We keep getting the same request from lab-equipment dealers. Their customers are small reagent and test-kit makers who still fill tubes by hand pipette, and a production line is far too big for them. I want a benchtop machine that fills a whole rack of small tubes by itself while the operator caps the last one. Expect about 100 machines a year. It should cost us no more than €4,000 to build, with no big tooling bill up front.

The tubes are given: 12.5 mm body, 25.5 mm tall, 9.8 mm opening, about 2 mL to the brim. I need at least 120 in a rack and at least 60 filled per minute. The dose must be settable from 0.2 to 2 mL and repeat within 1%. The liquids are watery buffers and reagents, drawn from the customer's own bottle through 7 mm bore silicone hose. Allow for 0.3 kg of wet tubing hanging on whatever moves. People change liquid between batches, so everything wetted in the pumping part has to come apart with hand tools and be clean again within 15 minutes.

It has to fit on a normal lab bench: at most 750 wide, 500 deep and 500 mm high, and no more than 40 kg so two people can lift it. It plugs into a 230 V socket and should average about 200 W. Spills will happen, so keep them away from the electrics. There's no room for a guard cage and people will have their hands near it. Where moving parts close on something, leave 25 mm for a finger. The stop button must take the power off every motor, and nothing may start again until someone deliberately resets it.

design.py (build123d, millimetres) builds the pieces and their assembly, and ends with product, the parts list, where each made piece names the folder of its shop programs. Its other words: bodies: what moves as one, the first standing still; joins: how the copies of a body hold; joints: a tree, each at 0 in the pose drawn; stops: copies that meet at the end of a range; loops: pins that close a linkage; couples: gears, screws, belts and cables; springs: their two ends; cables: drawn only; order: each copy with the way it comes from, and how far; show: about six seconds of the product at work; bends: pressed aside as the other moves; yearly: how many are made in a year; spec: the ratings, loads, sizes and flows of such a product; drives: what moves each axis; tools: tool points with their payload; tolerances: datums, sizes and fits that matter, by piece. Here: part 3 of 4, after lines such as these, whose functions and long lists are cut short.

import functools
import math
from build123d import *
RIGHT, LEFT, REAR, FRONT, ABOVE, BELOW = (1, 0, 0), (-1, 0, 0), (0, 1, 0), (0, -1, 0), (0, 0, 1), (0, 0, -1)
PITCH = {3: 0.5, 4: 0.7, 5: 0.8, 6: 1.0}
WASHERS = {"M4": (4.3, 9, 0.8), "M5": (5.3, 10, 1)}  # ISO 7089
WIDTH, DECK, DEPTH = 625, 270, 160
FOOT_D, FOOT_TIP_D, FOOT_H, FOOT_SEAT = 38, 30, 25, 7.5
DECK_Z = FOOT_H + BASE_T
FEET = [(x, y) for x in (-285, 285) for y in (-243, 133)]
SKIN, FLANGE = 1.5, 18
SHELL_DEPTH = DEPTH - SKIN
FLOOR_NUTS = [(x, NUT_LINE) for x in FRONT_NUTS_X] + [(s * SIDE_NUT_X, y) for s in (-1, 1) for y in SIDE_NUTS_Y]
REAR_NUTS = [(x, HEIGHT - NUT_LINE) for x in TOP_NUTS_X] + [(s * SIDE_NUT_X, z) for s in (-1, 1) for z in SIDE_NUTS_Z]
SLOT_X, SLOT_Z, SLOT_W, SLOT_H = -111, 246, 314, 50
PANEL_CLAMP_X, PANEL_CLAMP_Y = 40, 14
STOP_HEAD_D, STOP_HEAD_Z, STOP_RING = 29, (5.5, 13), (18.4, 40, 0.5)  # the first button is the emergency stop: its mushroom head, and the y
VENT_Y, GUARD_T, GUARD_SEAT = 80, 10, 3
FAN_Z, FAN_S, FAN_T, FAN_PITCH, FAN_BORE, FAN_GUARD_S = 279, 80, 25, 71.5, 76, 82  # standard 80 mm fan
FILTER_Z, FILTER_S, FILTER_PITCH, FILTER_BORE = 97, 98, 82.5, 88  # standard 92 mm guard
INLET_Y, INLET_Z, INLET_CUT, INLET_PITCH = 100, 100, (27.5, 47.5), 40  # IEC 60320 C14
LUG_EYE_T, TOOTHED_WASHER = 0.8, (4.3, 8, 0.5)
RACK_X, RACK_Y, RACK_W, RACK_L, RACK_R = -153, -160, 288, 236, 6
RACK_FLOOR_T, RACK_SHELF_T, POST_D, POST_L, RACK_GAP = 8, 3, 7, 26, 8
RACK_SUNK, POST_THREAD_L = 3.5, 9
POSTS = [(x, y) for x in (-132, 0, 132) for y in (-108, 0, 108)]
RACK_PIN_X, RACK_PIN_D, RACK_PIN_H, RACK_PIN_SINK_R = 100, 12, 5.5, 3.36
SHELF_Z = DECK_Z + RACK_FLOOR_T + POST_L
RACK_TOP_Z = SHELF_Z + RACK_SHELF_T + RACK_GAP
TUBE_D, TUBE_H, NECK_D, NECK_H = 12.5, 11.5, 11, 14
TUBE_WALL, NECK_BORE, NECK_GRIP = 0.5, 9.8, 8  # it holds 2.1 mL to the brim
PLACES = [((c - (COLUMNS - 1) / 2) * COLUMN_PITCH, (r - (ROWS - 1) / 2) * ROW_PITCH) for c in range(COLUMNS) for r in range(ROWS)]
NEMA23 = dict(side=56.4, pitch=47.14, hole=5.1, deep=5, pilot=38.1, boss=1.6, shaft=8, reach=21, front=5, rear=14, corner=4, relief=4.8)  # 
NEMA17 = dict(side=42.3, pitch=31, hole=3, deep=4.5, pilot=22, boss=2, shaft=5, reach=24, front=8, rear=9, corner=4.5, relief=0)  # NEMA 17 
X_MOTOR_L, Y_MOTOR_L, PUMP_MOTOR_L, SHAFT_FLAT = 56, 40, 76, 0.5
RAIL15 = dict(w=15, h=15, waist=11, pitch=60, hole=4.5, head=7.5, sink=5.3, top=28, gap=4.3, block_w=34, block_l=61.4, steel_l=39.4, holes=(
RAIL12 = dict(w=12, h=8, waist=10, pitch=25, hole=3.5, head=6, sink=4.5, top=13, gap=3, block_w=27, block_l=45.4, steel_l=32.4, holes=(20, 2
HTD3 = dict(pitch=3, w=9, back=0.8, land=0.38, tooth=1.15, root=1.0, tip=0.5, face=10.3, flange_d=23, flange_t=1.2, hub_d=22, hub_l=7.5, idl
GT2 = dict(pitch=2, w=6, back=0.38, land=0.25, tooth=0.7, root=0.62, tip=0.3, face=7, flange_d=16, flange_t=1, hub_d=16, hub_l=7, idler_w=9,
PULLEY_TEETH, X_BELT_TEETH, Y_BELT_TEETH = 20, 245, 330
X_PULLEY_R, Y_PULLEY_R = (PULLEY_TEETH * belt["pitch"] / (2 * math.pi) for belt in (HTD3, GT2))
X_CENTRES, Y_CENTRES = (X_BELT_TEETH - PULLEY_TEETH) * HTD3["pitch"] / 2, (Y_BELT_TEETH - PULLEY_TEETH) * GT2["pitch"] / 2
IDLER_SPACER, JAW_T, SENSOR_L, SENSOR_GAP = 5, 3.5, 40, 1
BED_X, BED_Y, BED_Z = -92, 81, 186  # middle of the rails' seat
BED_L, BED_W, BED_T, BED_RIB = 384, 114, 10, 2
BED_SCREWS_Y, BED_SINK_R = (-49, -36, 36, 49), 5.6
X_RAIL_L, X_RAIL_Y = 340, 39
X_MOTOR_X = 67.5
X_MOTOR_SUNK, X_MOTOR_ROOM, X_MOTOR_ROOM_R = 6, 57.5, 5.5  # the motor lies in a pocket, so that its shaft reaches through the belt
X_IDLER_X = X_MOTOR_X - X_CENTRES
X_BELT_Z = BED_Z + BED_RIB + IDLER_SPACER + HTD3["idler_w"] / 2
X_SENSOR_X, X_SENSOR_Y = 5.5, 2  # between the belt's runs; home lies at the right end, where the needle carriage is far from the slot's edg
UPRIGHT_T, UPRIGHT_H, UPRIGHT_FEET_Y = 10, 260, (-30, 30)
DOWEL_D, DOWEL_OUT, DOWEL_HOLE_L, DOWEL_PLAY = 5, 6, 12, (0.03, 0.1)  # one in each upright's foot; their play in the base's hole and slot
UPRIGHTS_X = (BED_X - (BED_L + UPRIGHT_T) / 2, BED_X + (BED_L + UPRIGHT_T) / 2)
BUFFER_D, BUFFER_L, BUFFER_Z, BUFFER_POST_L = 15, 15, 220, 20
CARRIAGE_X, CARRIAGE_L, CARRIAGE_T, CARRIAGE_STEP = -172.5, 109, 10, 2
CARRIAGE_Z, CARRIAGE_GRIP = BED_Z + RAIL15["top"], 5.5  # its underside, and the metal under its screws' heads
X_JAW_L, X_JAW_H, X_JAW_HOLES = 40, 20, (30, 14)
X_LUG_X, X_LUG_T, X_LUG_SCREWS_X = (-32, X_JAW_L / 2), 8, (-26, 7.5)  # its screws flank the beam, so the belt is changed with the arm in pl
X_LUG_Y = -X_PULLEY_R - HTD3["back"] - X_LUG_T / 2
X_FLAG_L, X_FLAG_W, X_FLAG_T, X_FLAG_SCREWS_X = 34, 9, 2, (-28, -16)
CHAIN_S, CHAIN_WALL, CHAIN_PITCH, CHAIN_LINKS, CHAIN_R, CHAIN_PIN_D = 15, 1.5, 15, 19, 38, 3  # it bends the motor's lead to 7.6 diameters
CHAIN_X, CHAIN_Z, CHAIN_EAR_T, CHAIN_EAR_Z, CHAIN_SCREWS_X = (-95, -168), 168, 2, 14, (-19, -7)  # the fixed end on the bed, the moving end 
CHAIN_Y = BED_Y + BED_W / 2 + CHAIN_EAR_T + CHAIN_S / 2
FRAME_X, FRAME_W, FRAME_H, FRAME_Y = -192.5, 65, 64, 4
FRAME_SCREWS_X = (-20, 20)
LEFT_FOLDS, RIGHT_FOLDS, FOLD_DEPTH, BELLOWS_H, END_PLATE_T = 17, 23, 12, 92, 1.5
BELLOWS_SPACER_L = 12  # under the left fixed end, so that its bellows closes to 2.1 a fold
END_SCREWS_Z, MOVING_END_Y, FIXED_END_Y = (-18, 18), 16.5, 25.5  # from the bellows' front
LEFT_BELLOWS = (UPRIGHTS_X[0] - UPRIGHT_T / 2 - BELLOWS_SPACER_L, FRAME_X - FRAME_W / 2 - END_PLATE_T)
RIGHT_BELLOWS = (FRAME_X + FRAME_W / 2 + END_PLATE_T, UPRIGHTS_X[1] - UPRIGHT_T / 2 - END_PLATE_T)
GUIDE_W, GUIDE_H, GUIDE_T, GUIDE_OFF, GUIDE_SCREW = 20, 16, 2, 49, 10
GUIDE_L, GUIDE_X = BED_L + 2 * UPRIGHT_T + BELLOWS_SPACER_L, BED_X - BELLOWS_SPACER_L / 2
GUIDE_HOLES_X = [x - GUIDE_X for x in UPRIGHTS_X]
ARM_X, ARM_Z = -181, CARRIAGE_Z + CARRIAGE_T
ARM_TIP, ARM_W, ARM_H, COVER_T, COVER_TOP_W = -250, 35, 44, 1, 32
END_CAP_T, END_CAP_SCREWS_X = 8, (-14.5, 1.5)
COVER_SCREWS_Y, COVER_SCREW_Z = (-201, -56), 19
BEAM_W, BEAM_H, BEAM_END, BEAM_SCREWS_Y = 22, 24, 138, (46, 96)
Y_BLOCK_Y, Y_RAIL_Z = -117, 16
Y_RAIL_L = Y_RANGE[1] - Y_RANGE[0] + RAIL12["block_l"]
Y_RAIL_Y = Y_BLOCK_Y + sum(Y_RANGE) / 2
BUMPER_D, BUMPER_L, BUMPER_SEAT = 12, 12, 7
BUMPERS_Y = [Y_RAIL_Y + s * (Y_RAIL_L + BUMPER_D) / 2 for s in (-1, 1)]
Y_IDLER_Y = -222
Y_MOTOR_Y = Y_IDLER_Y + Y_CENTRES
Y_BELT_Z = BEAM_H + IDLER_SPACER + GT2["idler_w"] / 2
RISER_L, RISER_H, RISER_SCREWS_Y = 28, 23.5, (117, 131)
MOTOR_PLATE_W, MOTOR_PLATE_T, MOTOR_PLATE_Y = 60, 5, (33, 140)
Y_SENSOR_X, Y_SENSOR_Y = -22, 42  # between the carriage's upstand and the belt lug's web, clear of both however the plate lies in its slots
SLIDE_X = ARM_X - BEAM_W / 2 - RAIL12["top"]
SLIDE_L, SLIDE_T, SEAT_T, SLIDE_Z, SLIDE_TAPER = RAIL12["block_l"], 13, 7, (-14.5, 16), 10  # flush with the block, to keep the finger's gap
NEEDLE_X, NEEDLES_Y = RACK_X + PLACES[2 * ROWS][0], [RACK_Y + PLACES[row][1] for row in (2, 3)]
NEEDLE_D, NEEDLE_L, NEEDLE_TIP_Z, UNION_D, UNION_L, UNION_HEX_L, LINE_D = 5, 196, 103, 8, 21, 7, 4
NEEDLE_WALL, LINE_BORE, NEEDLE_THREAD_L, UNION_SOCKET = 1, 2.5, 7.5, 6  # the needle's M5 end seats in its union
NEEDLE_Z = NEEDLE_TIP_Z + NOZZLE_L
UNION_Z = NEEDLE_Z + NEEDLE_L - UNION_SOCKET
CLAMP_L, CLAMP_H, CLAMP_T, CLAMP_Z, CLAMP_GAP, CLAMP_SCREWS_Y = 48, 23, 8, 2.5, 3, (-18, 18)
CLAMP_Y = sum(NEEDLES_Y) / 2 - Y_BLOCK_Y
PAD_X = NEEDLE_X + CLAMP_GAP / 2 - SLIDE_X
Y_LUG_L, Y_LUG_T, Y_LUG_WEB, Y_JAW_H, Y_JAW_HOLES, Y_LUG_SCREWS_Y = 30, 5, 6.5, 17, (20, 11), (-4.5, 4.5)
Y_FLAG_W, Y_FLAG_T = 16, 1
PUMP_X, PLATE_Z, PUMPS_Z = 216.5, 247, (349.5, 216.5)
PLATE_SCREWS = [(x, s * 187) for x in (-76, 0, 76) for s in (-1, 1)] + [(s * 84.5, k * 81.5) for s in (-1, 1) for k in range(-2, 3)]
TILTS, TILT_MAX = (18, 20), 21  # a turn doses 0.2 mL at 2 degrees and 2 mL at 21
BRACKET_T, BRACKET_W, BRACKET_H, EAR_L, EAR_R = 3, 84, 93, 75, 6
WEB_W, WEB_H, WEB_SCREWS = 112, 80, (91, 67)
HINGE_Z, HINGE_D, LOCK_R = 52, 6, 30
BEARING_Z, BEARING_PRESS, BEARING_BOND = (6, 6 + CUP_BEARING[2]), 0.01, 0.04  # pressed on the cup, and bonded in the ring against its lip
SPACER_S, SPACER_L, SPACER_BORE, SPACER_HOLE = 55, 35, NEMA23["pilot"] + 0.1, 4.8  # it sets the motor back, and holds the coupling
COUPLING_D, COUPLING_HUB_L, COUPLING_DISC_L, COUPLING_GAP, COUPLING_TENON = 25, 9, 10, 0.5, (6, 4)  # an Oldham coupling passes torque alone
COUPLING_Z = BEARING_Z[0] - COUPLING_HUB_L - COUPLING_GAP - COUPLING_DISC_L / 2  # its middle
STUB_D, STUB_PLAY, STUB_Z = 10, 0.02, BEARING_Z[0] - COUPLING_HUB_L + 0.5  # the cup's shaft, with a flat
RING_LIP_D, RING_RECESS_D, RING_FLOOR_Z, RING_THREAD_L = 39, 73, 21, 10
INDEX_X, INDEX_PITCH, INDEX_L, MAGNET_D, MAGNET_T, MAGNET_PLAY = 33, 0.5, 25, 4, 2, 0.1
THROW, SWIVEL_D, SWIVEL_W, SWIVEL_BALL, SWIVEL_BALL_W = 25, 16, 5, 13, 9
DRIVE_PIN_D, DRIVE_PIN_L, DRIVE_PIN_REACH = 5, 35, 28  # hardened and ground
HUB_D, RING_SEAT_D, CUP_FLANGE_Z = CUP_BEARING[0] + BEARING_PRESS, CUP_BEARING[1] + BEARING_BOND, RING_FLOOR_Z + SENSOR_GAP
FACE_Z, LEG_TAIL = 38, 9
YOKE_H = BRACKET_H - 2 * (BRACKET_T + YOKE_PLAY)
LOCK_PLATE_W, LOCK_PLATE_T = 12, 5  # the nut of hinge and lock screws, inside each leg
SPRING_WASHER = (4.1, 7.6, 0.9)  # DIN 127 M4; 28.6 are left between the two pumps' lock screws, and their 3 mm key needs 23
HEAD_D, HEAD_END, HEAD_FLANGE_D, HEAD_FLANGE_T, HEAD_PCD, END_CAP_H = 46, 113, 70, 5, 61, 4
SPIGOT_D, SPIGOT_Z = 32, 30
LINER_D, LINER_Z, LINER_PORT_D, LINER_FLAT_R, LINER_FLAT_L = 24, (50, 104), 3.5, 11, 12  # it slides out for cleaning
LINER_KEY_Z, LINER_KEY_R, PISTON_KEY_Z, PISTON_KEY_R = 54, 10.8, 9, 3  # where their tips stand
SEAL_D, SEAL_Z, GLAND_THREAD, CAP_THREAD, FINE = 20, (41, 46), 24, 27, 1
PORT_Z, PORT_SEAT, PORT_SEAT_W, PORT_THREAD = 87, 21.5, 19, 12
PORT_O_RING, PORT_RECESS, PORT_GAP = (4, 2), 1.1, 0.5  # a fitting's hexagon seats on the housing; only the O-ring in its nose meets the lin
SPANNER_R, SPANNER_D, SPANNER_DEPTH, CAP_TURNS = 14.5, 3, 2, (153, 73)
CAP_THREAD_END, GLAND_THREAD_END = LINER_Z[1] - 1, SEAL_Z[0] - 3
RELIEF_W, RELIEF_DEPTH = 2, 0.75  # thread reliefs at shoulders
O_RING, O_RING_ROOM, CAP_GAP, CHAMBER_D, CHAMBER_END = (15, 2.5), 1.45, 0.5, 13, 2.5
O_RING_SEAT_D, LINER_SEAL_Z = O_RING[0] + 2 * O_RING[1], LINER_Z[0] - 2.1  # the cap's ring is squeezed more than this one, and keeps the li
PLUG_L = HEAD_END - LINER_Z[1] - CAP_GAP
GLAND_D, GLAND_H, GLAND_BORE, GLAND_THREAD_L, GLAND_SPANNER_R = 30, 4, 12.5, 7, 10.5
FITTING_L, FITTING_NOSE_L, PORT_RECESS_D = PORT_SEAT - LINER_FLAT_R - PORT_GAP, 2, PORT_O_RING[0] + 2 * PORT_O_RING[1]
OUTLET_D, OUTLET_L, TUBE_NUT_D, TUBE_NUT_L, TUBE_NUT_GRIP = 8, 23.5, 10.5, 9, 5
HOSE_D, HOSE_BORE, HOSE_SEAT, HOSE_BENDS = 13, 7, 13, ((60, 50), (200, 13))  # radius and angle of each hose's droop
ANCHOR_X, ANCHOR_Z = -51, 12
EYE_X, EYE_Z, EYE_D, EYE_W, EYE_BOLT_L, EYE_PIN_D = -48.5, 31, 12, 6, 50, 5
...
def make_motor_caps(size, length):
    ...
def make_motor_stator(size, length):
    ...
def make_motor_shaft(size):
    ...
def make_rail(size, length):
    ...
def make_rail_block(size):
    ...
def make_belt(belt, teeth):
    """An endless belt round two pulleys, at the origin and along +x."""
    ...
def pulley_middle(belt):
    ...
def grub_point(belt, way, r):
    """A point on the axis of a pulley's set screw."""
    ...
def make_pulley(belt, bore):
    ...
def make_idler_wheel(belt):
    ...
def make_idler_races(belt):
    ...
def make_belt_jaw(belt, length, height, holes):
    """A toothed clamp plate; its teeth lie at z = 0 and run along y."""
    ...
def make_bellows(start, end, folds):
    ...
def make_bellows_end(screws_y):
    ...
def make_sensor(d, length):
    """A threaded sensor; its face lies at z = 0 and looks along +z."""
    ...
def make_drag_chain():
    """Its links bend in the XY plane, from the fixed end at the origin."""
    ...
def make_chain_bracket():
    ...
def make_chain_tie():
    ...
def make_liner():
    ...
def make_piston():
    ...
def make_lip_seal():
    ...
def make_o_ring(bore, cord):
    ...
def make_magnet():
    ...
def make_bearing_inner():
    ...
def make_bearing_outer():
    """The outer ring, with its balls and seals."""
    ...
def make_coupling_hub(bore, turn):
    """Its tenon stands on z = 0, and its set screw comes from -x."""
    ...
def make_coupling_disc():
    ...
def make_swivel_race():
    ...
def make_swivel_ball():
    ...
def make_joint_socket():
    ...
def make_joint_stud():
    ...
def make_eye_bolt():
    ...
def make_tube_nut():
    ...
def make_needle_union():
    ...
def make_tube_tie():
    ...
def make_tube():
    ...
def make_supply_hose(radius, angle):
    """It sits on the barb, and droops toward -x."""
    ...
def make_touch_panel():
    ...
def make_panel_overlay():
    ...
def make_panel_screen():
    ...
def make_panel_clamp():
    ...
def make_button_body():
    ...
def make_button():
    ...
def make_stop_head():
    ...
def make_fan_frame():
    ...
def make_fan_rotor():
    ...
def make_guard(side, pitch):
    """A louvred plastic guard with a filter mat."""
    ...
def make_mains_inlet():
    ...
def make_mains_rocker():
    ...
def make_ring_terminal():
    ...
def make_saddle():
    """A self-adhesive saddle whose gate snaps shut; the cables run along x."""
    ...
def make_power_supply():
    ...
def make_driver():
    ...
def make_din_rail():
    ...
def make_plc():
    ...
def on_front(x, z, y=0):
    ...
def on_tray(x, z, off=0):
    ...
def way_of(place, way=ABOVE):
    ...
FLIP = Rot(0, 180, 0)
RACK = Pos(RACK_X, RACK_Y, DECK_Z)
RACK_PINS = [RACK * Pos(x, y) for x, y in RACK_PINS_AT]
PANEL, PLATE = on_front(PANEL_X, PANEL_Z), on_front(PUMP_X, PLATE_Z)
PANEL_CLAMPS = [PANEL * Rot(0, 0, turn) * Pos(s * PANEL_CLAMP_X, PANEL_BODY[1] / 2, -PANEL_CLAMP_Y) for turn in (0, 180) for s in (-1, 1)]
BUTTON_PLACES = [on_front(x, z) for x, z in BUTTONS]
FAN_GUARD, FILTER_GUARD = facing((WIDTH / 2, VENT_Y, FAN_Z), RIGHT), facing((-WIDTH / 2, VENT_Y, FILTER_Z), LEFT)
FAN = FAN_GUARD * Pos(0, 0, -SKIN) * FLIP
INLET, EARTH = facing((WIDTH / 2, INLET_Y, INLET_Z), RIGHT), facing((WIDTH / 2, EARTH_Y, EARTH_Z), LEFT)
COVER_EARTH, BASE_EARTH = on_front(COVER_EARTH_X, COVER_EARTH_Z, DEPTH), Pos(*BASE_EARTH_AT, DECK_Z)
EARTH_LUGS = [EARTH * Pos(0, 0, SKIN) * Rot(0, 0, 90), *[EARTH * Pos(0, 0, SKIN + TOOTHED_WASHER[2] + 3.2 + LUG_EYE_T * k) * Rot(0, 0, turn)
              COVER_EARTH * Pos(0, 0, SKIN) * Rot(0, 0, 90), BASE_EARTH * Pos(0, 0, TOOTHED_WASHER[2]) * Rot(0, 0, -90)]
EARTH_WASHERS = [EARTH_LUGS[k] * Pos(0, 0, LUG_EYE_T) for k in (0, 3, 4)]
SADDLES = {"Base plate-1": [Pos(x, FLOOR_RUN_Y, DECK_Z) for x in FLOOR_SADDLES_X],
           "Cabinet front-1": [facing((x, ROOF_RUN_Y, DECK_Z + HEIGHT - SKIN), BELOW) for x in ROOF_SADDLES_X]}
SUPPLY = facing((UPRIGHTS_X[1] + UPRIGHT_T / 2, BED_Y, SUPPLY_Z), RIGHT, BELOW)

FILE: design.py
BOARD, PLC = on_tray(BOARD_X, BOARD_Z, STANDOFF_L), on_tray(PLC_X, PLC_Z)
DRIVERS = [on_tray(x, DRIVER_Z) for x in DRIVERS_X]

BED, CARRIAGE = Pos(BED_X, BED_Y, BED_Z), Pos(CARRIAGE_X, BED_Y, CARRIAGE_Z)
X_RAILS = [BED * Pos(0, s * X_RAIL_Y) for s in (-1, 1)]
X_BELT = Pos(X_IDLER_X, BED_Y, X_BELT_Z)
X_ROTOR = Pos(X_MOTOR_X, BED_Y, BED_Z - BED_T + X_MOTOR_SUNK)
X_MOTOR = X_ROTOR * Rot(0, 0, 180)
X_PULLEY = X_BELT * Pos(X_CENTRES, 0, -pulley_middle(HTD3))
X_JAW = facing((CARRIAGE_X, BED_Y - X_PULLEY_R + HTD3["land"], X_BELT_Z), REAR)
X_SENSOR = Pos(X_SENSOR_X, BED_Y + X_SENSOR_Y, CARRIAGE_Z - X_FLAG_T - SENSOR_GAP)
HALF_TOOTH = Rot(0, 0, 180 / PULLEY_TEETH)
BUFFER_POST = facing((BED_X + BED_L / 2, BED_Y, BUFFER_Z), LEFT)
BUFFERS = [facing((BED_X - BED_L / 2, BED_Y, BUFFER_Z), RIGHT), BUFFER_POST * Pos(0, 0, BUFFER_POST_L)]
GUIDES = [Pos(GUIDE_X, BED_Y - BED_W / 2, SLOT_Z - GUIDE_OFF) * Rot(0, 0, 180), Pos(GUIDE_X, BED_Y - BED_W / 2, SLOT_Z + GUIDE_OFF) * Rot(180, 0, 0)]
FIXED_ENDS = [Pos(x, FRAME_Y, SLOT_Z) for x in (LEFT_BELLOWS[0] - END_PLATE_T, RIGHT_BELLOWS[1])]
LEFT_END_SCREWS, RIGHT_END_SCREWS = ([end * facing((0, FIXED_END_Y, z), LEFT) for z in END_SCREWS_Z] for end in FIXED_ENDS)
MOVING_ENDS = [Pos(x, FRAME_Y, SLOT_Z) for x in (LEFT_BELLOWS[1], RIGHT_BELLOWS[0] - END_PLATE_T)]
CHAIN_ENDS = [on_front(x, CHAIN_Z + 2 * k * CHAIN_R, CHAIN_Y) for k, x in enumerate(CHAIN_X)]

ARM = Pos(ARM_X, 0, ARM_Z)
Y_RAIL, Y_BLOCK = (facing((ARM_X - BEAM_W / 2, y, ARM_Z + Y_RAIL_Z), LEFT) for y in (Y_RAIL_Y, Y_BLOCK_Y))
BUMPERS = [Y_RAIL * Pos(y - Y_RAIL_Y, 0) for y in BUMPERS_Y]
Y_BELT = ARM * Pos(0, Y_IDLER_Y, Y_BELT_Z) * Rot(0, 0, 90)
MOTOR_PLATE = ARM * Pos(0, Y_MOTOR_Y, BEAM_H + RISER_H)
Y_MOTOR = MOTOR_PLATE * Pos(0, 0, MOTOR_PLATE_T) * Rot(180, 0, 0)
Y_ROTOR = MOTOR_PLATE * Pos(0, 0, MOTOR_PLATE_T) * Rot(0, 0, -90) * HALF_TOOTH * FLIP
Y_PULLEY = Y_ROTOR * Pos(0, 0, BEAM_H + RISER_H + MOTOR_PLATE_T - Y_BELT_Z - pulley_middle(GT2))
SLIDE = Pos(SLIDE_X, Y_BLOCK_Y, ARM_Z + Y_RAIL_Z)
Y_LUG = SLIDE * Pos(0, 0, SLIDE_Z[1])
Y_JAW = facing((ARM_X - Y_PULLEY_R + GT2["land"], Y_BLOCK_Y, ARM_Z + Y_BELT_Z), RIGHT)
Y_SENSOR = Pos(ARM_X + Y_SENSOR_X, Y_SENSOR_Y, Y_LUG.position.Z + Y_LUG_T + Y_FLAG_T + SENSOR_GAP) * FLIP
CLAMP = SLIDE * Pos(PAD_X - CLAMP_GAP, CLAMP_Y, CLAMP_Z)

PUMPS = [on_front(PUMP_X, z) for z in PUMPS_Z]
PUMP_MOTORS = [pump * Pos(0, 0, -SPACER_L) for pump in PUMPS]
MOTOR_HUBS, CUP_HUBS = ([pump * Pos(0, 0, COUPLING_Z) * Rot(turn, 0, 0) * Pos(0, 0, -COUPLING_DISC_L / 2 - COUPLING_GAP) for pump in PUMPS] for turn in (0, 180))
HEADS = [pump * Pos(0, 0, HINGE_Z) * Rot(0, tilt, 0) for pump, tilt in zip(PUMPS, TILTS)]
PISTONS = [head * Pos(0, 0, THROW * math.sin(math.radians(tilt))) for head, tilt in zip(HEADS, TILTS)]
SWIVELS = [pump * facing((THROW, 0, HINGE_Z), RIGHT) for pump in PUMPS]
BALLS = [pump * Pos(THROW, 0, HINGE_Z) * Rot(0, 90 + tilt, 0) for pump, tilt in zip(PUMPS, TILTS)]
OUTLETS, INLETS = ([head * facing((way[0] * PORT_SEAT, 0, PORT_Z), way) for head in HEADS] for way in (LEFT, RIGHT))
INDEX_SENSORS = [pump * Pos(INDEX_X, 0, RING_FLOOR_Z) for pump in PUMPS]  # flush with the floor of the ring's recess


def adjuster(tilt):
    """Swing and length of the tilt adjuster, from its ball to its eye."""
    eye = Vector(EYE_X, 0, EYE_Z).rotate(Axis.Y, tilt) + Vector(-ANCHOR_X, 0, HINGE_Z - ANCHOR_Z)
    return math.degrees(math.atan2(eye.X, eye.Z)), eye.length


ANCHORS = [pump * Pos(ANCHOR_X, 0, ANCHOR_Z) for pump in PUMPS]
ADJUSTERS = [anchor * Rot(0, adjuster(tilt)[0], 0) for anchor, tilt in zip(ANCHORS, TILTS)]
EYES = [place * Pos(0, 0, adjuster(tilt)[1]) for place, tilt in zip(ADJUSTERS, TILTS)]

# The two delivery tubes run side by side; each tie has its place and the tubes' slope there.
TIES = [((94, -175, 356), 42), ((45, -180, 382), 0), ((-9, -190, 375), -10), ((-81, -200, 378), 13), ((-128, -206, 396), 27), ((-173, -212, 405), -28)]
TIE_PLACES = [Location(Plane(origin=point, x_dir=REAR, z_dir=(-math.cos(math.radians(slope)), 0, math.sin(math.radians(slope))))) for point, slope in TIES]


def within(frames, places):
    return [frame * place for frame in frames for place in places]


def pattern(points, z=0, way=ABOVE):
    return [facing((x, y, z), way) for x, y in points]

NEMA23_HOLES, NEMA17_HOLES = (corners(size["pitch"], size["pitch"]) for size in (NEMA23, NEMA17))
COVER_HOLES = [ARM * facing((BEAM_W / 2 + COVER_T, y, COVER_SCREW_Z), RIGHT) for y in COVER_SCREWS_Y]
LOCKS = within(HEADS, [facing((x, way[1] * BRACKET_H / 2, 0), way) for way in (REAR, FRONT) for x in (-LOCK_R, LOCK_R)])
LOCK_PLATES = within(HEADS, [facing((0, way[1] * (YOKE_H / 2 - BRACKET_T - LOCK_PLATE_T), 0), way) for way in (REAR, FRONT)])

# Each standard part by its job: its name in the catalogue, and where its copies stand.
# Medium thread lock goes on what turns or shakes: set screws, flag, jaw, bumper, motor, hinge, pump and pump plate screws, the index sensors and the ball joints' studs.
STANDARD = {
    "Foot screw": ("ISO4762 M4x12", pattern(FEET, FOOT_H - FOOT_SEAT, BELOW)),
    "Rack pin screw": ("ISO10642 M3x12", within(RACK_PINS, [Pos(0, 0, RACK_PIN_H)])),
    "Rack floor screw": ("ISO4762 M3x12", within([RACK], pattern(POSTS, RACK_SUNK, BELOW))),
    "Rack top screw": ("ISO7380 M3x20", within([RACK], pattern(POSTS, RACK_TOP_Z + RACK_SHELF_T - DECK_Z))),
    "Floor clinch nut": ("CLINCH M4", pattern(FLOOR_NUTS, DECK_Z + SKIN)),
    "Rear clinch nut": ("CLINCH M4", [on_front(x, DECK_Z + z, SHELL_DEPTH - SKIN) for x, z in REAR_NUTS]),
    "Cabinet screw": ("ISO7380 M4x16", pattern(FLOOR_NUTS, FOOT_H, BELOW)),
    "Rear cover screw": ("ISO7380 M4x8", [facing((x, DEPTH, DECK_Z + z), REAR) for x, z in REAR_NUTS]),
    "Pump plate screw": ("ISO7380 M5x8", within([PLATE], pattern(PLATE_SCREWS))),
    "Panel clamp screw": ("ISO7380 M4x20", within(PANEL_CLAMPS, pattern([(0, 5.5)], PANEL_CLAMP_Y - SKIN - 20, BELOW))),
    "Fan screw": ("ISO7380 M4x35", within([FAN_GUARD], pattern(corners(FAN_PITCH, FAN_PITCH), GUARD_SEAT))),
    "Fan nut": ("ISO10511 M4", within([FAN], pattern(corners(FAN_PITCH, FAN_PITCH), FAN_T))),
    "Filter screw": ("ISO7380 M4x10", within([FILTER_GUARD], pattern(corners(FILTER_PITCH, FILTER_PITCH), GUARD_SEAT))),
    "Filter nut": ("ISO4032 M4", within([FILTER_GUARD], pattern(corners(FILTER_PITCH, FILTER_PITCH), -SKIN, BELOW))),
    "Inlet screw": ("ISO7380 M3x8", [INLET * Pos(s * INLET_PITCH / 2, 0, 3) for s in (-1, 1)]),
    "Inlet nut": ("ISO4032 M3", [INLET * Pos(s * INLET_PITCH / 2, 0, -SKIN) * FLIP for s in (-1, 1)]),
    "Earth stud": ("STUD M4x16", [EARTH, COVER_EARTH]),
    "Earth nut": ("ISO4032 M4", within(EARTH_WASHERS, [Pos(0, 0, TOOTHED_WASHER[2])])),
    "Earth screw": ("ISO4762 M4x6", [EARTH_LUGS[5] * Pos(0, 0, LUG_EYE_T)]),
    "Electrical plate screw": ("ISO7380 M4x12", pattern([(BED_X + x, TRAY_Y + y) for x, y in TRAY_FEET], DECK_Z + TRAY_T)),
    "Driver screw": ("ISO7380 M4x8", [on_tray(x, z, 3) for x, z in DRIVER_HOLES]),
    "DIN rail screw": ("ISO7380 M4x6", [on_tray(x, z, 1) for x, z in DIN_HOLES]),
    "Board screw": ("ISO7380 M3x6", within([BOARD], pattern(corners(*BOARD_HOLES), BOARD_T))),
    "Supply screw": ("ISO4762 M4x14", within([SUPPLY], pattern(corners(*SUPPLY_HOLES), -UPRIGHT_T, BELOW))),
    "Upright dowel": ("ISO2338 5x16", pattern([(x, BED_Y) for x in UPRIGHTS_X], DECK_Z - DOWEL_OUT)),
    "Upright screw": ("ISO4762 M6x20", pattern([(x, BED_Y + y) for x in UPRIGHTS_X for y in UPRIGHT_FEET_Y], FOOT_H, BELOW)),
    "Bed screw": ("ISO10642 M5x20", [BED * facing((way[0] * (BED_L / 2 + UPRIGHT_T), y, -BED_T / 2), way) for way in (LEFT, RIGHT) for y in BED_SCREWS_Y]),
    "X rail screw": ("ISO4762 M4x16", within(X_RAILS, pattern([(x, 0) for x in rail_holes(RAIL15, X_RAIL_L)], RAIL15["h"] - RAIL15["sink"]))),
    "X motor screw": ("ISO4762 M4x12", within([X_ROTOR], pattern(NEMA23_HOLES, -NEMA23["front"], BELOW))),
    "X pulley set screw": ("ISO4026 M4x6", [X_PULLEY * facing(grub_point(HTD3, way, NEMA23["shaft"] / 2 - flat + 6), way) for way, flat in zip(HTD3["grubs"], (SHAFT_FLAT, 0))]),
    "X idler screw": ("ISO4762 M5x40", [X_BELT * Pos(0, 0, HTD3["idler_w"] / 2)]),
    "X idler washer": ("ISO7089 M5", pattern([(X_IDLER_X, BED_Y)], BED_Z - BED_T, BELOW)),
    "X idler nut": ("ISO4032 M5", pattern([(X_IDLER_X, BED_Y)], BED_Z - BED_T - 1, BELOW)),
    "X sensor nut": ("ISO4035 M8x1", pattern([(X_SENSOR_X, BED_Y + X_SENSOR_Y)], BED_Z - BED_T, BELOW)),
    "X jaw screw": ("ISO7380 M3x10", within([X_JAW], pattern(corners(*X_JAW_HOLES), JAW_T))),
    "X carriage screw": ("ISO4762 M4x10", within([CARRIAGE], pattern(BLOCK_HOLES + [(x, X_LUG_Y) for x in X_LUG_SCREWS_X], CARRIAGE_GRIP))),
    "X flag screw": ("ISO7380 M3x10", within([CARRIAGE], pattern([(x, X_SENSOR_Y) for x in X_FLAG_SCREWS_X], -X_FLAG_T, BELOW))),
    "Frame screw": ("ISO4762 M3x25", [on_front(FRAME_X + x, CARRIAGE_Z + CARRIAGE_T / 2, FRAME_Y + 3.5) for x in FRAME_SCREWS_X]),
    "Guide screw": ("ISO7380 M3x6", [guide * facing((s * x, GUIDE_T, GUIDE_SCREW), REAR) for guide, s in zip(GUIDES, (-1, 1)) for x in GUIDE_HOLES_X]),
    "Left end screw": ("ISO7380 M3x20", LEFT_END_SCREWS),
    "Right end screw": ("ISO7380 M3x6", RIGHT_END_SCREWS),
    "Moving end screw": ("ISO7380 M3x6", [end * facing((x, MOVING_END_Y, z), way) for end, x, way in zip(MOVING_ENDS, (0, END_PLATE_T), (LEFT, RIGHT)) for z in END_SCREWS_Z]),
    "Chain screw": ("ISO7380 M3x8", within(CHAIN_ENDS, pattern([(x, CHAIN_EAR_Z) for x in CHAIN_SCREWS_X], CHAIN_S / 2, BELOW))),
    "Beam screw": ("ISO4762 M5x25", within([ARM], pattern([(0, y) for y in BEAM_SCREWS_Y], BEAM_H - 6))),
    "Y rail screw": ("ISO4762 M3x10", within([Y_RAIL], pattern([(x, 0) for x in rail_holes(RAIL12, Y_RAIL_L)], RAIL12["h"] - RAIL12["sink"]))),
    "Bumper screw": ("ISO4762 M5x16", within(BUMPERS, [Pos(0, 0, BUMPER_SEAT)])),
    "Y idler screw": ("ISO7380 M5x25", [Y_BELT * Pos(0, 0, GT2["idler_w"] / 2)]),
    "Y motor screw": ("ISO4762 M3x8", within([MOTOR_PLATE], pattern(NEMA17_HOLES, 0, BELOW))),
    "Y pulley set screw": ("ISO4026 M3x5", [Y_PULLEY * facing(grub_point(GT2, REAR, NEMA17["shaft"] / 2 - SHAFT_FLAT + 5), REAR)]),
    "Riser washer": ("ISO7089 M5", [MOTOR_PLATE * Pos(0, y - Y_MOTOR_Y, MOTOR_PLATE_T) for y in RISER_SCREWS_Y]),
    "Riser screw": ("ISO4762 M5x40", [MOTOR_PLATE * Pos(0, y - Y_MOTOR_Y, MOTOR_PLATE_T + 1) for y in RISER_SCREWS_Y]),
    "Y sensor nut": ("ISO4035 M8x1", [MOTOR_PLATE * Pos(Y_SENSOR_X, Y_SENSOR_Y - Y_MOTOR_Y, MOTOR_PLATE_T)]),
    "Cover washer": ("ISO7089 M4", COVER_HOLES),
    "Cover screw": ("ISO7380 M4x8", within(COVER_HOLES, [Pos(0, 0, WASHERS["M4"][2])])),
    "End cap screw": ("ISO7380 M3x6", [ARM * Pos(x, ARM_TIP + END_CAP_T / 2, ARM_H) for x in END_CAP_SCREWS_X]),
    "Y carriage screw": ("ISO4762 M3x12", [SLIDE * facing((4 - SLIDE_T, y, z), LEFT) for y, z in corners(*RAIL12["holes"])]),
    "Y lug screw": ("ISO7380 M3x12", within([Y_LUG], pattern(Y_LUG_HOLES, Y_LUG_T + Y_FLAG_T))),
    "Y jaw screw": ("ISO7380 M3x10", within([Y_JAW], pattern(corners(*Y_JAW_HOLES), JAW_T))),
    "Needle clamp screw": ("ISO4762 M4x20", [CLAMP * facing((-CLAMP_T, y, 0), LEFT) for y in CLAMP_SCREWS_Y]),
    "Pump screw": ("ISO7380 M5x12", within(PUMPS, pattern(corners(*WEB_SCREWS), BRACKET_T))),
    "Pump motor screw": ("ISO4762 M4x50", within(PUMP_MOTORS, pattern(NEMA23_HOLES, -NEMA23["front"], BELOW))),
    "Motor hub set screw": ("ISO4026 M5x8", within(MOTOR_HUBS, [facing((SHAFT_FLAT - NEMA23["shaft"] / 2 - 8, 0, -COUPLING_HUB_L / 2), LEFT)])),
    "Cup set screw": ("ISO4026 M5x8", within(CUP_HUBS, [facing((SHAFT_FLAT - STUB_D / 2 - 8, 0, -COUPLING_HUB_L / 2), LEFT)])),
    "Piston key": ("ISO2338 3x6", within(PISTONS, [facing((-PISTON_KEY_R, 0, PISTON_KEY_Z), LEFT)])),
    "Liner key": ("ISO2338 3x12", within(HEADS, [facing((0, -LINER_KEY_R, LINER_KEY_Z), FRONT)])),
    "Head screw": ("ISO4762 M3x8", within(HEADS, pattern(HEAD_HOLES, FACE_Z + HEAD_FLANGE_T))),
    "Lock washer": ("ISO7089 M4", LOCKS),
    "Lock screw": ("ISO4762 M4x14", within(LOCKS, [Pos(0, 0, WASHERS["M4"][2] + SPRING_WASHER[2])])),
    "Anchor nut": ("ISO4035 M5", within(PUMPS, pattern([(ANCHOR_X, 0)], 0, BELOW))),
    "Lug screw": ("ISO4762 M3x8", within(HEADS, pattern(LUG_SCREWS, FACE_Z + LUG_T))),
    "Eye pin": ("ISO2338 5x18", within(HEADS, [facing((EYE_X, -LUG_H / 2, EYE_Z), REAR)])),
}
NUTS = {"ISO4032 M3": (3, 5.5, 2.4), "ISO4032 M4": (4, 7, 3.2), "ISO4032 M5": (5, 8, 4.7), "ISO10511 M4": (4, 7, 5), "ISO4035 M5": (5, 8, 2.5), "ISO4035 M8x1": (8, 13, 4)}


def standard(job):
    """The copies of a standard part, each in its place."""
    name, places = STANDARD[job]
    kind, size = name.split()
    numbers = [float(n) for n in size.lstrip("M").split("x")]
    if name in NUTS:
        part = make_nut(*NUTS[name])
    elif kind == "ISO7089":
        part = make_ring(*WASHERS[size])
    elif kind == "CLINCH":
        part = make_clinch_nut()
    elif kind in ("ISO2338", "STUD"):
        part = make_dowel(*numbers)
    else:
        part = make_screw(kind, *numbers)
    return at(places, part)


def at(places, part):
    return [place * part for place in places]


if __name__ == "__main__":
    tube_places = [Pos(RACK_X + x, RACK_Y + y, SHELF_Z + RACK_SHELF_T) for x, y in PLACES]
    assembly = Compound(children=[
        Pos(0, 0, DECK_Z) * make_base_plate(),  # Base plate-1
        *at(pattern(FEET, FOOT_H), make_foot()),  # Foot
        Pos(0, 0, DECK_Z) * make_cabinet_front(),  # Cabinet front-1
        Pos(-WIDTH / 2, 0, DECK_Z) * make_left_side(),  # Left side-1
        Pos(WIDTH / 2, 0, DECK_Z) * make_right_side(),  # Right side-1
        on_front(0, DECK_Z, DEPTH) * make_rear_cover(),  # Rear cover-1
        PLATE * make_pump_plate(),  # Pump plate-1
        PLATE * Pos(0, 0, -SKIN) * make_back_plate(),  # Back plate-1
        PANEL * make_touch_panel(),  # Touch panel-1
        PANEL * make_panel_overlay(),  # Touch panel overlay-1
        PANEL * make_panel_screen(),  # Touch screen-1
        *at(PANEL_CLAMPS, make_panel_clamp()),  # Panel clamp
        BUTTON_PLACES[0] * make_button_body(),  # Stop body-1
        BUTTON_PLACES[0] * make_stop_head(),  # Stop head-1
        BUTTON_PLACES[0] * make_ring(*STOP_RING),  # Stop ring-1
        *at(BUTTON_PLACES[1:], make_button_body()),  # Button body
        *at(BUTTON_PLACES[1:], make_button()),  # Button
        *at(within(BUTTON_PLACES, [Pos(0, 0, -SKIN - 3)]), make_nut(16, 18, 3)),  # Button nut
        FAN * make_fan_frame(),  # Fan frame-1
        FAN * make_fan_rotor(),  # Fan rotor-1
        FAN_GUARD * make_guard(FAN_GUARD_S, FAN_PITCH),  # Fan guard-1
        FILTER_GUARD * make_guard(FILTER_S, FILTER_PITCH),  # Filter guard-1
        INLET * make_mains_inlet(),  # Mains inlet-1
        INLET * make_mains_rocker(),  # Mains rocker-1
        *at(EARTH_LUGS, make_ring_terminal()),  # Earth terminal
        *at([*EARTH_WASHERS, BASE_EARTH], make_ring(*TOOTHED_WASHER)),  # Toothed washer
        *at([place for places in SADDLES.values() for place in places], make_saddle()),  # Cable saddle
        Pos(BED_X, TRAY_Y, DECK_Z) * make_electrical_plate(),  # Electrical plate-1
        *at(DRIVERS, make_driver()),  # Stepper driver
        PLC * make_din_rail(),  # DIN rail-1
        PLC * make_plc(),  # PLC-1
        *at([on_tray(x, z) for x, z in STANDOFF_HOLES], make_standoff(3, 5.5, STANDOFF_L, 6)),  # Standoff
        BOARD * make_relay_board(),  # Relay board-1
        SUPPLY * make_power_supply(),  # Power supply-1
        Pos(UPRIGHTS_X[0], BED_Y, DECK_Z) * make_left_upright(),  # Left upright-1
        Pos(UPRIGHTS_X[1], BED_Y, DECK_Z) * make_right_upright(),  # Right upright-1
        BED * make_bed(),  # Bed-1
        BUFFER_POST * make_standoff(4, 7, BUFFER_POST_L, 12),  # Buffer post-1
        *at(BUFFERS, make_buffer()),  # X buffer
        *at(X_RAILS, make_rail(RAIL15, X_RAIL_L)),  # X rail
        *at(within(X_RAILS, [Pos(CARRIAGE_X - BED_X, 0)]), make_rail_block(RAIL15)),  # X rail block
        X_MOTOR * make_motor_caps(NEMA23, X_MOTOR_L),  # X motor caps-1
        X_MOTOR * make_motor_stator(NEMA23, X_MOTOR_L),  # X motor stator-1
        X_ROTOR * make_motor_shaft(NEMA23),  # X motor shaft-1
        X_PULLEY * make_pulley(HTD3, NEMA23["shaft"]),  # X pulley-1
        X_BELT * HALF_TOOTH * make_idler_wheel(HTD3),  # X idler-1
        X_BELT * make_idler_races(HTD3),  # X idler bearing-1
        *at([Pos(X_IDLER_X, BED_Y, BED_Z + BED_RIB), ARM * Pos(0, Y_IDLER_Y, BEAM_H)], make_ring(5.2, 10, IDLER_SPACER)),  # Idler spacer
        X_BELT * make_belt(HTD3, X_BELT_TEETH),  # X belt-1
        X_SENSOR * make_sensor(8, SENSOR_L),  # X home sensor-1
        CARRIAGE * make_x_carriage(),  # X carriage-1
        CARRIAGE * Pos(0, X_LUG_Y) * make_x_belt_lug(),  # X belt lug-1
        X_JAW * make_belt_jaw(HTD3, X_JAW_L, X_JAW_H, X_JAW_HOLES),  # X belt clamp-1
        CARRIAGE * Pos(0, X_SENSOR_Y) * make_x_home_flag(),  # X home flag-1
        Pos(FRAME_X, FRAME_Y, CARRIAGE_Z) * make_bellows_frame(),  # Bellows frame-1
        *at(GUIDES, make_bellows_guide()),  # Bellows guide
        Pos(LEFT_BELLOWS[0], FRAME_Y + 0.5, SLOT_Z) * make_bellows(*LEFT_BELLOWS, LEFT_FOLDS),  # Left bellows-1
        Pos(RIGHT_BELLOWS[0], FRAME_Y + 0.5, SLOT_Z) * make_bellows(*RIGHT_BELLOWS, RIGHT_FOLDS),  # Right bellows-1
        *at(FIXED_ENDS, make_bellows_end(FIXED_END_Y)),  # Fixed bellows end
        *at(within(LEFT_END_SCREWS, [Pos(0, 0, -END_PLATE_T - BELLOWS_SPACER_L)]), make_ring(3.2, 6, BELLOWS_SPACER_L)),  # Bellows spacer
        *at(MOVING_ENDS, make_bellows_end(MOVING_END_Y)),  # Moving bellows end
        CHAIN_ENDS[0] * make_drag_chain(),  # Drag chain-1
        *at(CHAIN_ENDS, make_chain_bracket()),  # Chain bracket
        *at(CHAIN_ENDS, make_chain_tie()),  # Chain tie
        ARM * make_beam(),  # Y beam-1
        ARM * make_arm_cover(),  # Arm cover-1
        ARM * Pos(0, ARM_TIP) * make_arm_end_cap(),  # Arm end cap-1
        Y_RAIL * make_rail(RAIL12, Y_RAIL_L),  # Y rail-1
        Y_BLOCK * make_rail_block(RAIL12),  # Y rail block-1
        *at(BUMPERS, make_bumper()),  # Y bumper
        ARM * Pos(0, RISER_Y, BEAM_H) * make_motor_riser(),  # Y motor riser-1
        MOTOR_PLATE * make_y_motor_plate(),  # Y motor plate-1
        Y_MOTOR * make_motor_caps(NEMA17, Y_MOTOR_L),  # Y motor caps-1
        Y_MOTOR * make_motor_stator(NEMA17, Y_MOTOR_L),  # Y motor stator-1
        Y_ROTOR * make_motor_shaft(NEMA17),  # Y motor shaft-1
        Y_PULLEY * make_pulley(GT2, NEMA17["shaft"]),  # Y pulley-1
        Y_BELT * HALF_TOOTH * make_idler_wheel(GT2),  # Y idler-1
        Y_BELT * make_idler_races(GT2),  # Y idler bearing-1
        Y_BELT * make_belt(GT2, Y_BELT_TEETH),  # Y belt-1
        Y_SENSOR * make_sensor(8, SENSOR_L),  # Y home sensor-1
        SLIDE * make_needle_carriage(),  # Needle carriage-1
        Y_LUG * make_y_belt_lug(),  # Y belt lug-1
        Y_JAW * make_belt_jaw(GT2, Y_LUG_L, Y_JAW_H, Y_JAW_HOLES),  # Y belt clamp-1
        Y_LUG * Pos(0, 0, Y_LUG_T) * make_y_home_flag(),  # Y home flag-1
        CLAMP * make_needle_clamp(),  # Needle clamp-1
        *at([Pos(NEEDLE_X, y, NEEDLE_Z) for y in NEEDLES_Y], make_needle()),  # Needle
        *at([Pos(NEEDLE_X, y, NEEDLE_TIP_Z) for y in NEEDLES_Y], make_nozzle()),  # Nozzle
        *at([Pos(NEEDLE_X, y, UNION_Z) for y in NEEDLES_Y], make_needle_union()),  # Needle union
        *at(PUMPS, make_rear_bracket()),  # Rear bracket
        *at(PUMPS, make_motor_spacer()),  # Motor spacer
        *at(PUMP_MOTORS, make_motor_caps(NEMA23, PUMP_MOTOR_L)),  # Pump motor caps
        *at(PUMP_MOTORS, make_motor_stator(NEMA23, PUMP_MOTOR_L)),  # Pump motor stator
        *at(within(PUMP_MOTORS, [Rot(0, 0, 90)]), make_motor_shaft(NEMA23)),  # Pump motor shaft
        *at(MOTOR_HUBS, make_coupling_hub(NEMA23["shaft"], 0)),  # Motor hub
        *at(within(PUMPS, [Pos(0, 0, COUPLING_Z)]), make_coupling_disc()),  # Coupling disc
        *at(CUP_HUBS, make_coupling_hub(STUB_D, 90)),  # Cup hub
        *at(PUMPS, make_motor_ring()),  # Motor ring
        *at(within(PUMPS, [Pos(0, 0, BEARING_Z[0])]), make_bearing_outer()),  # Cup bearing outer ring
        *at(within(PUMPS, [Pos(0, 0, BEARING_Z[0])]), make_bearing_inner()),  # Cup bearing inner ring
        *at(INDEX_SENSORS, make_sensor(5, INDEX_L)),  # Index sensor
        *at(PUMPS, make_drive_cup()),  # Drive cup
        *at(within(PUMPS, [Pos(INDEX_X, 0, CUP_FLANGE_Z)]), make_magnet()),  # Index magnet
        *at(SWIVELS, make_swivel_race()),  # Swivel bearing race
        *at(BALLS, make_swivel_ball()),  # Swivel bearing ball
        *at(HEADS, make_front_bracket()),  # Front bracket
        *at(LOCK_PLATES, make_lock_plate()),  # Lock plate
        *at(within(LOCK_PLATES, [Pos(0, 0, LOCK_PLATE_T)]), make_hinge_screw()),  # Hinge screw
        *at(within(LOCKS, [Pos(0, 0, WASHERS["M4"][2])]), make_ring(*SPRING_WASHER)),  # Spring washer
        *at(HEADS, make_head_housing()),  # Head housing
        *at(HEADS, make_liner()),  # Ceramic liner
        *at(PISTONS, make_piston()),  # Ceramic piston
        *at(PISTONS, make_piston_sleeve()),  # Piston sleeve
        *at(within(PISTONS, [facing((DRIVE_PIN_REACH, 0, 0), LEFT)]), make_drive_pin()),  # Drive pin
        *at(within(HEADS, [Pos(0, 0, SEAL_Z[0])]), make_lip_seal()),  # Lip seal
        *at(within(HEADS, [Pos(0, 0, SPIGOT_Z)]), make_gland_nut()),  # Gland nut

        *at(within(HEADS, [Pos(0, 0, (LINER_Z[1] + HEAD_END - PLUG_L + O_RING_ROOM) / 2)]), make_o_ring(*O_RING)),  # Cap O-ring
        *at(within(HEADS, [Pos(0, 0, (LINER_SEAL_Z + LINER_Z[0]) / 2)]), make_o_ring(*O_RING)),  # Liner O-ring
        *at([head * Pos(0, 0, HEAD_END) * Rot(0, 0, turn) for head, turn in zip(HEADS, CAP_TURNS)], make_head_cap()),  # Head cap
        *at(within([p for ports in zip(OUTLETS, INLETS) for p in ports], [Pos(0, 0, (PORT_RECESS - PORT_GAP) / 2 - FITTING_L)]), make_o_ring(*PORT_O_RING)),  # Port seal
        *at(OUTLETS, make_outlet_fitting()),  # Outlet fitting
        *at(within(OUTLETS, [Pos(0, 0, OUTLET_L - TUBE_NUT_GRIP)]), make_tube_nut()),  # Tube nut
        *at(INLETS, make_inlet_barb()),  # Inlet barb
        INLETS[0] * make_supply_hose(*HOSE_BENDS[0]),  # Upper supply hose-1
        INLETS[1] * make_supply_hose(*HOSE_BENDS[1]),  # Lower supply hose-1
        *at(HEADS, make_adjuster_lug()),  # Adjuster lug
        *at(ANCHORS, make_joint_socket()),  # Ball joint socket
        *at(ADJUSTERS, make_joint_stud()),  # Ball joint stud
        *at(ADJUSTERS, make_adjuster_sleeve()),  # Adjuster sleeve
        *at(EYES, make_eye_bolt()),  # Eye bolt
        *at(TIE_PLACES, make_tube_tie()),  # Tube tie
        *at(RACK_PINS, make_rack_pin()),  # Rack pin
        RACK * make_rack_floor(),  # Rack floor-1
        Pos(RACK_X, RACK_Y, SHELF_Z) * make_rack_shelf(),  # Rack shelf-1
        Pos(RACK_X, RACK_Y, RACK_TOP_Z) * make_rack_top(),  # Rack top-1
        *at(within([RACK], pattern(POSTS, RACK_FLOOR_T)), make_rack_post()),  # Rack post
        *at(within([RACK], pattern(POSTS, SHELF_Z + RACK_SHELF_T - DECK_Z)), make_ring(3.2, 6, RACK_GAP)),  # Rack spacer
        *at(tube_places, make_tube()),  # Tube
        *at(within(tube_places, [Pos(0, 0, TUBE_H)]), make_ring(NECK_BORE, NECK_D, NECK_H)),  # Tube neck
        *standard("Foot screw"),  # Foot screw
        *standard("Rack pin screw"),  # Rack pin screw
        *standard("Rack floor screw"),  # Rack floor screw
        *standard("Rack top screw"),  # Rack top screw
        *standard("Floor clinch nut"),  # Floor clinch nut
        *standard("Rear clinch nut"),  # Rear clinch nut
        *standard("Cabinet screw"),  # Cabinet screw
        *standard("Rear cover screw"),  # Rear cover screw
        *standard("Pump plate screw"),  # Pump plate screw
        *standard("Panel clamp screw"),  # Panel clamp screw
        *standard("Fan screw"),  # Fan screw
        *standard("Fan nut"),  # Fan nut
        *standard("Filter screw"),  # Filter screw
        *standard("Filter nut"),  # Filter nut
        *standard("Inlet screw"),  # Inlet screw
        *standard("Inlet nut"),  # Inlet nut
        *standard("Earth stud"),  # Earth stud
        *standard("Earth nut"),  # Earth nut
        *standard("Earth screw"),  # Earth screw
        *standard("Electrical plate screw"),  # Electrical plate screw
        *standard("Driver screw"),  # Driver screw
        *standard("DIN rail screw"),  # DIN rail screw
        *standard("Board screw"),  # Board screw
        *standard("Supply screw"),  # Supply screw
        *standard("Upright dowel"),  # Upright dowel
        *standard("Upright screw"),  # Upright screw
        *standard("Bed screw"),  # Bed screw
        *standard("X rail screw"),  # X rail screw
        *standard("X motor screw"),  # X motor screw
        *standard("X pulley set screw"),  # X pulley set screw
        *standard("X idler screw"),  # X idler screw
        *standard("X idler washer"),  # X idler washer
        *standard("X idler nut"),  # X idler nut
        *standard("X sensor nut"),  # X sensor nut
        *standard("X jaw screw"),  # X jaw screw
        *standard("X carriage screw"),  # X carriage screw
        *standard("X flag screw"),  # X flag screw
        *standard("Frame screw"),  # Frame screw
        *standard("Guide screw"),  # Guide screw
        *standard("Left end screw"),  # Left end screw
        *standard("Right end screw"),  # Right end screw
        *standard("Moving end screw"),  # Moving end screw
        *standard("Chain screw"),  # Chain screw
        *standard("Beam screw"),  # Beam screw
        *standard("Y rail screw"),  # Y rail screw
        *standard("Bumper screw"),  # Bumper screw
        *standard("Y idler screw"),  # Y idler screw
        *standard("Y motor screw"),  # Y motor screw
        *standard("Y pulley set screw"),  # Y pulley set screw
        *standard("Riser washer"),  # Riser washer
        *standard("Riser screw"),  # Riser screw
        *standard("Y sensor nut"),  # Y sensor nut
        *standard("Cover washer"),  # Cover washer
        *standard("Cover screw"),  # Cover screw
        *standard("End cap screw"),  # End cap screw
        *standard("Y carriage screw"),  # Y carriage screw
        *standard("Y lug screw"),  # Y lug screw
        *standard("Y jaw screw"),  # Y jaw screw
        *standard("Needle clamp screw"),  # Needle clamp screw
        *standard("Pump screw"),  # Pump screw
        *standard("Pump motor screw"),  # Pump motor screw
        *standard("Motor hub set screw"),  # Motor hub set screw
        *standard("Cup set screw"),  # Cup set screw
        *standard("Piston key"),  # Piston key
        *standard("Liner key"),  # Liner key
        *standard("Head screw"),  # Head screw
        *standard("Lock washer"),  # Lock washer
        *standard("Lock screw"),  # Lock screw
        *standard("Anchor nut"),  # Anchor nut
        *standard("Lug screw"),  # Lug screw
        *standard("Eye pin"),  # Eye pin
    ])


# ---- The product
def copies(name, first=1, last=None):
    """Names of a piece's copies; all of them for a standard part."""
    last = last or (len(STANDARD[name][1]) if name in STANDARD else first)
    return [f"{name}-{k}" for k in range(first, last + 1)]


def every(*names):
    return [copy for name in names for copy in copies(name)]


def of_pump(k, *names):
    """Pump k's share of these pieces."""
    shares = [len(STANDARD[name][1]) // 2 if name in STANDARD else {"Port seal": 2, "Lock plate": 2, "Hinge screw": 2, "Spring washer": 4}.get(name, 1) for name in names]
    return [copy for name, n in zip(names, shares) for copy in copies(name, k * n + 1, (k + 1) * n)]


def put(names, way, travel, *further):
    """A step; further moves lead on out of what stands round it."""
    return {"put": names, "path": [[travel * v for v in way], *further]} if further else {"put": names, "from": way, "travel": travel}


def fasten(job, names=None, back=False, further=()):
    """Steps that bring standard parts in along their own axes."""
    kind, size = STANDARD[job][0].split()
    travel = float(size.split("x")[1]) + 6 if kind not in ("CLINCH", "ISO7089", "ISO4032", "ISO4035", "ISO10511") else 22 if "sensor" in job else 14
    ways = {}
    for name in names or copies(job):
        way = way_of(STANDARD[job][1][int(name.rpartition("-")[2]) - 1], BELOW if back else ABOVE)
        ways.setdefault(tuple(round(v, 5) + 0 for v in way), []).append(name)
    return [put(group, way, travel, *further) for way, group in ways.items()]


def thread(d, start, end, male=False, pitch=None):
    return {"male": male, "d": d, "pitch": pitch or PITCH[d], "from": start, "to": end}


def made(name, material, finish, **more):
    return {name: {"folder": name.lower().replace(" ", "_"), "material": material, "finish": finish, **more}}


def unit(bought, *parts, **more):
    """A bought unit, from the name, material, finish and grams of each of its parts, and what else is said of it."""
    return {name: {"bought": bought, "material": material, "finish": finish, "grams": grams, **more, **(rest[0] if rest else {})} for name, material, finish, grams, *rest in parts}


def stepper(name, bought, size, grams):
    threads = {"threads": [thread(3, (x, y, 0), (x, y, -size["deep"])) for x, y in NEMA17_HOLES]} if size is NEMA17 else {}
    return unit(bought, (f"{name} caps", "die-cast aluminium", "aluminium", grams[0], threads), (f"{name} stator", "laminated steel", "black paint", grams[1]), (f"{name} shaft", "stainless steel 303", "ground steel", grams[2]))


def guide(name, bought, size, grams):
    threads = [thread(size["thread"], (x, y, size["top"]), (x, y, size["top"] - size["deep"])) for x, y in corners(*size["holes"])]
    return unit(bought, (f"{name} rail", "bearing steel", "ground steel", grams[0]), (f"{name} rail block", "bearing steel", "ground steel", grams[1], {"threads": threads}))


def belt_drive(name, form, belt, teeth, bore, grams):
    set_screws = [thread(belt["grub"], grub_point(belt, way, bore / 2), grub_point(belt, way, belt["hub_d"] / 2)) for way in belt["grubs"]]
    return {**unit(f"timing belt {form}, {belt['pitch']} mm pitch, {belt['w']} wide, endless, {teeth * belt['pitch']} long", (f"{name} belt", "rubber", "black rubber", grams[0]), flexible=True),
            **unit(f"timing pulley {form}, {PULLEY_TEETH} teeth, {belt['w']} mm belt, bore {bore}", (f"{name} pulley", "aluminium 6061", "aluminium", grams[1]), threads=set_screws),
            **unit(f"toothed idler pulley {form}, {PULLEY_TEETH} teeth, on two ball bearings, bore 5", (f"{name} idler", "aluminium 6061", "aluminium", grams[1]), (f"{name} idler bearing", "stainless steel 440C", "ground steel", 3)),
            **unit(f"toothed clamp plate for {form} belt", (f"{name} belt clamp", "aluminium 6061", "aluminium", grams[2]))}


STAINLESS, WETTED, ALUMINIUM = "stainless steel 304", "stainless steel 316", "aluminium 6061-T6"
BRUSHED, POLISHED, ANODISED = "brushed stainless steel", "stainless steel", "anodised aluminium"
FITTING_THREADS = [thread(PORT_THREAD, (0, 0, -RELIEF_W), (0, 0, -FITTING_THREAD_L), True, FINE)]
PIECES = {
    **made("Base plate", ALUMINIUM, ANODISED), **made("Cabinet front", STAINLESS, BRUSHED), **made("Left side", STAINLESS, BRUSHED), **made("Right side", STAINLESS, BRUSHED),
    **made("Rear cover", STAINLESS, BRUSHED), **made("Pump plate", STAINLESS, BRUSHED), **made("Back plate", ALUMINIUM, "aluminium"),
    **made("Electrical plate", "aluminium 5052-H32", "aluminium"), **made("Relay board", "FR4", "green plastic"),
    **made("Left upright", ALUMINIUM, ANODISED), **made("Right upright", ALUMINIUM, ANODISED), **made("Bed", ALUMINIUM, ANODISED), **made("X carriage", ALUMINIUM, ANODISED),
    **made("X belt lug", ALUMINIUM, ANODISED), **made("X home flag", "steel DC01", "zinc steel"), **made("Bellows frame", ALUMINIUM, ANODISED), **made("Bellows guide", "aluminium 6063-T6", ANODISED),
    **made("Y beam", ALUMINIUM, ANODISED), **made("Arm cover", STAINLESS, BRUSHED), **made("Arm end cap", ALUMINIUM, ANODISED), **made("Y motor riser", ALUMINIUM, ANODISED), **made("Y motor plate", ALUMINIUM, ANODISED),
    **made("Needle carriage", ALUMINIUM, ANODISED), **made("Needle clamp", ALUMINIUM, ANODISED), **made("Y belt lug", ALUMINIUM, ANODISED), **made("Y home flag", "steel DC01", "zinc steel"),
    **made("Needle", WETTED, POLISHED, threads=[thread(NEEDLE_D, (0, 0, NEEDLE_L), (0, 0, NEEDLE_L - NEEDLE_THREAD_L), True)]),
    **made("Rear bracket", STAINLESS, POLISHED), **made("Front bracket", STAINLESS, POLISHED), **made("Lock plate", STAINLESS, POLISHED),
    **made("Motor ring", ALUMINIUM, ANODISED), **made("Drive cup", ALUMINIUM, ANODISED),
    **made("Head housing", WETTED, POLISHED, threads=[thread(CAP_THREAD, (0, 0, HEAD_END), (0, 0, CAP_THREAD_END), pitch=FINE), thread(GLAND_THREAD, (0, 0, SPIGOT_Z), (0, 0, GLAND_THREAD_END), pitch=FINE),
                                                      *[thread(PORT_THREAD, (s * PORT_SEAT, 0, PORT_Z), (s * LINER_D / 2, 0, PORT_Z), pitch=FINE) for s in (-1, 1)]]),
    **made("Head cap", WETTED, POLISHED, threads=[thread(CAP_THREAD, (0, 0, -RELIEF_W), (0, 0, -PLUG_L), True, FINE)]),
    **made("Gland nut", WETTED, POLISHED, threads=[thread(GLAND_THREAD, (0, 0, RELIEF_W), (0, 0, GLAND_THREAD_L), True, FINE)]),
    **made("Outlet fitting", WETTED, POLISHED, threads=[*FITTING_THREADS, thread(OUTLET_D, (0, 0, OUTLET_L), (0, 0, OUTLET_L - TUBE_NUT_GRIP - 2), True, FINE)]),
    **made("Inlet barb", WETTED, POLISHED, threads=FITTING_THREADS), **made("Piston sleeve", STAINLESS, POLISHED),
    **made("Adjuster lug", STAINLESS, POLISHED), **made("Adjuster sleeve", STAINLESS, POLISHED),
    **made("Rack floor", "acrylic", "clear"), **made("Rack shelf", "acrylic", "clear"), **made("Rack top", "acrylic", "clear"), **made("Rack post", ALUMINIUM, ANODISED), **made("Rack pin", STAINLESS, POLISHED),
    **made("Motor spacer", ALUMINIUM, "aluminium"), **made("Drive pin", "stainless steel 420", "ground steel"), **made("Nozzle", WETTED, POLISHED),
    # What is clinched into the 304 sheet must be harder than it.
    **{job: {"bought": name, "material": "hardened stainless steel A286" if name.split()[0] in ("CLINCH", "STUD") else "stainless steel A2", "finish": POLISHED} for job, (name, _) in STANDARD.items()},
    **{name: {"bought": f"ORING {bore}x{cord}", "material": "rubber FKM", "finish": "black rubber"} for name, (bore, cord) in (("Cap O-ring", O_RING), ("Liner O-ring", O_RING), ("Port seal", PORT_O_RING))},
    "Index magnet": {"bought": f"MAGNET {MAGNET_D}x{MAGNET_T}", "finish": "nickel"},
    **unit("tapered rubber machine foot 38 x 25 with steel insert, for M4", ("Foot", "rubber", "black rubber", 28)),
    **unit("Delta DOP-103BQ touch panel, 4.3 inch, 24 V 5 W", ("Touch panel", "PC-ABS", "#45475c plastic", 230), ("Touch panel overlay", "PET", "#68729a plastic", 7), ("Touch screen", "glass", "#1c2f8c plastic", 42)),
    **unit("mounting clamp for touch panel, M4", ("Panel clamp", "zinc steel", "zinc steel", 5), threads=[thread(4, (0, 5.5, 4), (0, 5.5, -4))]),
    **unit("emergency stop button 16 mm, red mushroom head 29, latching, turned to release, direct-opening contact, 3 A, with yellow ring",
           ("Stop body", "PA6", "black plastic", 13.7, {"threads": [thread(16, (0, 0, 0), (0, 0, -15), True, FINE)]}), ("Stop head", "PA6", "red plastic", 6), ("Stop ring", "PET", "#f5c400 plastic", 0.6)),
    **unit("panel push button 16 mm, flush, 3 A (power latching, the others momentary)", ("Button body", STAINLESS, POLISHED, 13.7, {"threads": [thread(16, (0, 0, 0), (0, 0, -15), True, FINE)]}), ("Button", STAINLESS, POLISHED, 2.3)),
    **unit("panel nut M16 x 1", ("Button nut", "nickel brass", "nickel", 2.4), threads=[thread(16, (0, 0, 0), (0, 0, 3), pitch=FINE)]),
    **unit("axial fan 80 x 80 x 25, 24 V 2.4 W, 64 m3/h", ("Fan frame", "PBT-GF30", "black plastic", 43.5), ("Fan rotor", "PBT-GF30", "dark grey plastic", 30)),
    **unit("louvred guard for an 80 mm fan", ("Fan guard", "ABS", "#2b2b3f plastic", 22)), **unit("louvred air inlet guard with filter mat, 92 mm", ("Filter guard", "ABS", "#2b2b3f plastic", 30)),
    **unit("fused mains inlet IEC 60320 C14 with two-pole rocker switch, 230 V 10 A, fuse T4 A", ("Mains inlet", "PA6", "black plastic", 28), ("Mains rocker", "PC", "red plastic", 1.5)),
    **unit("insulated earth lug, eye M4, for 1.5 mm2", ("Earth terminal", "tinned copper", "tin", 1)),
    **unit("toothed lock washer DIN 6798 A M4, stainless", ("Toothed washer", "stainless spring steel 301", POLISHED, 0.15)),
    **unit("self-adhesive nylon cable saddle, 17 x 12 inside", ("Cable saddle", "PA6", "white plastic", 0.8)),
    **unit("enclosed power supply 24 V 350 W, 14.6 A, 215 x 115 x 30", ("Power supply", "aluminium", "aluminium", 760), threads=[thread(4, (x, y, 0), (x, y, 5)) for x, y in corners(*SUPPLY_HOLES)]),
    **unit("microstepping driver DM542, 20 to 50 V, 4.2 A", ("Stepper driver", "aluminium", "black paint", 230)),
    **unit("PLC Delta DVP28SV, 24 V 6 W, 16 inputs, 12 outputs with four pulse outputs", ("PLC", "PC-ABS", "dark grey plastic", 260)),
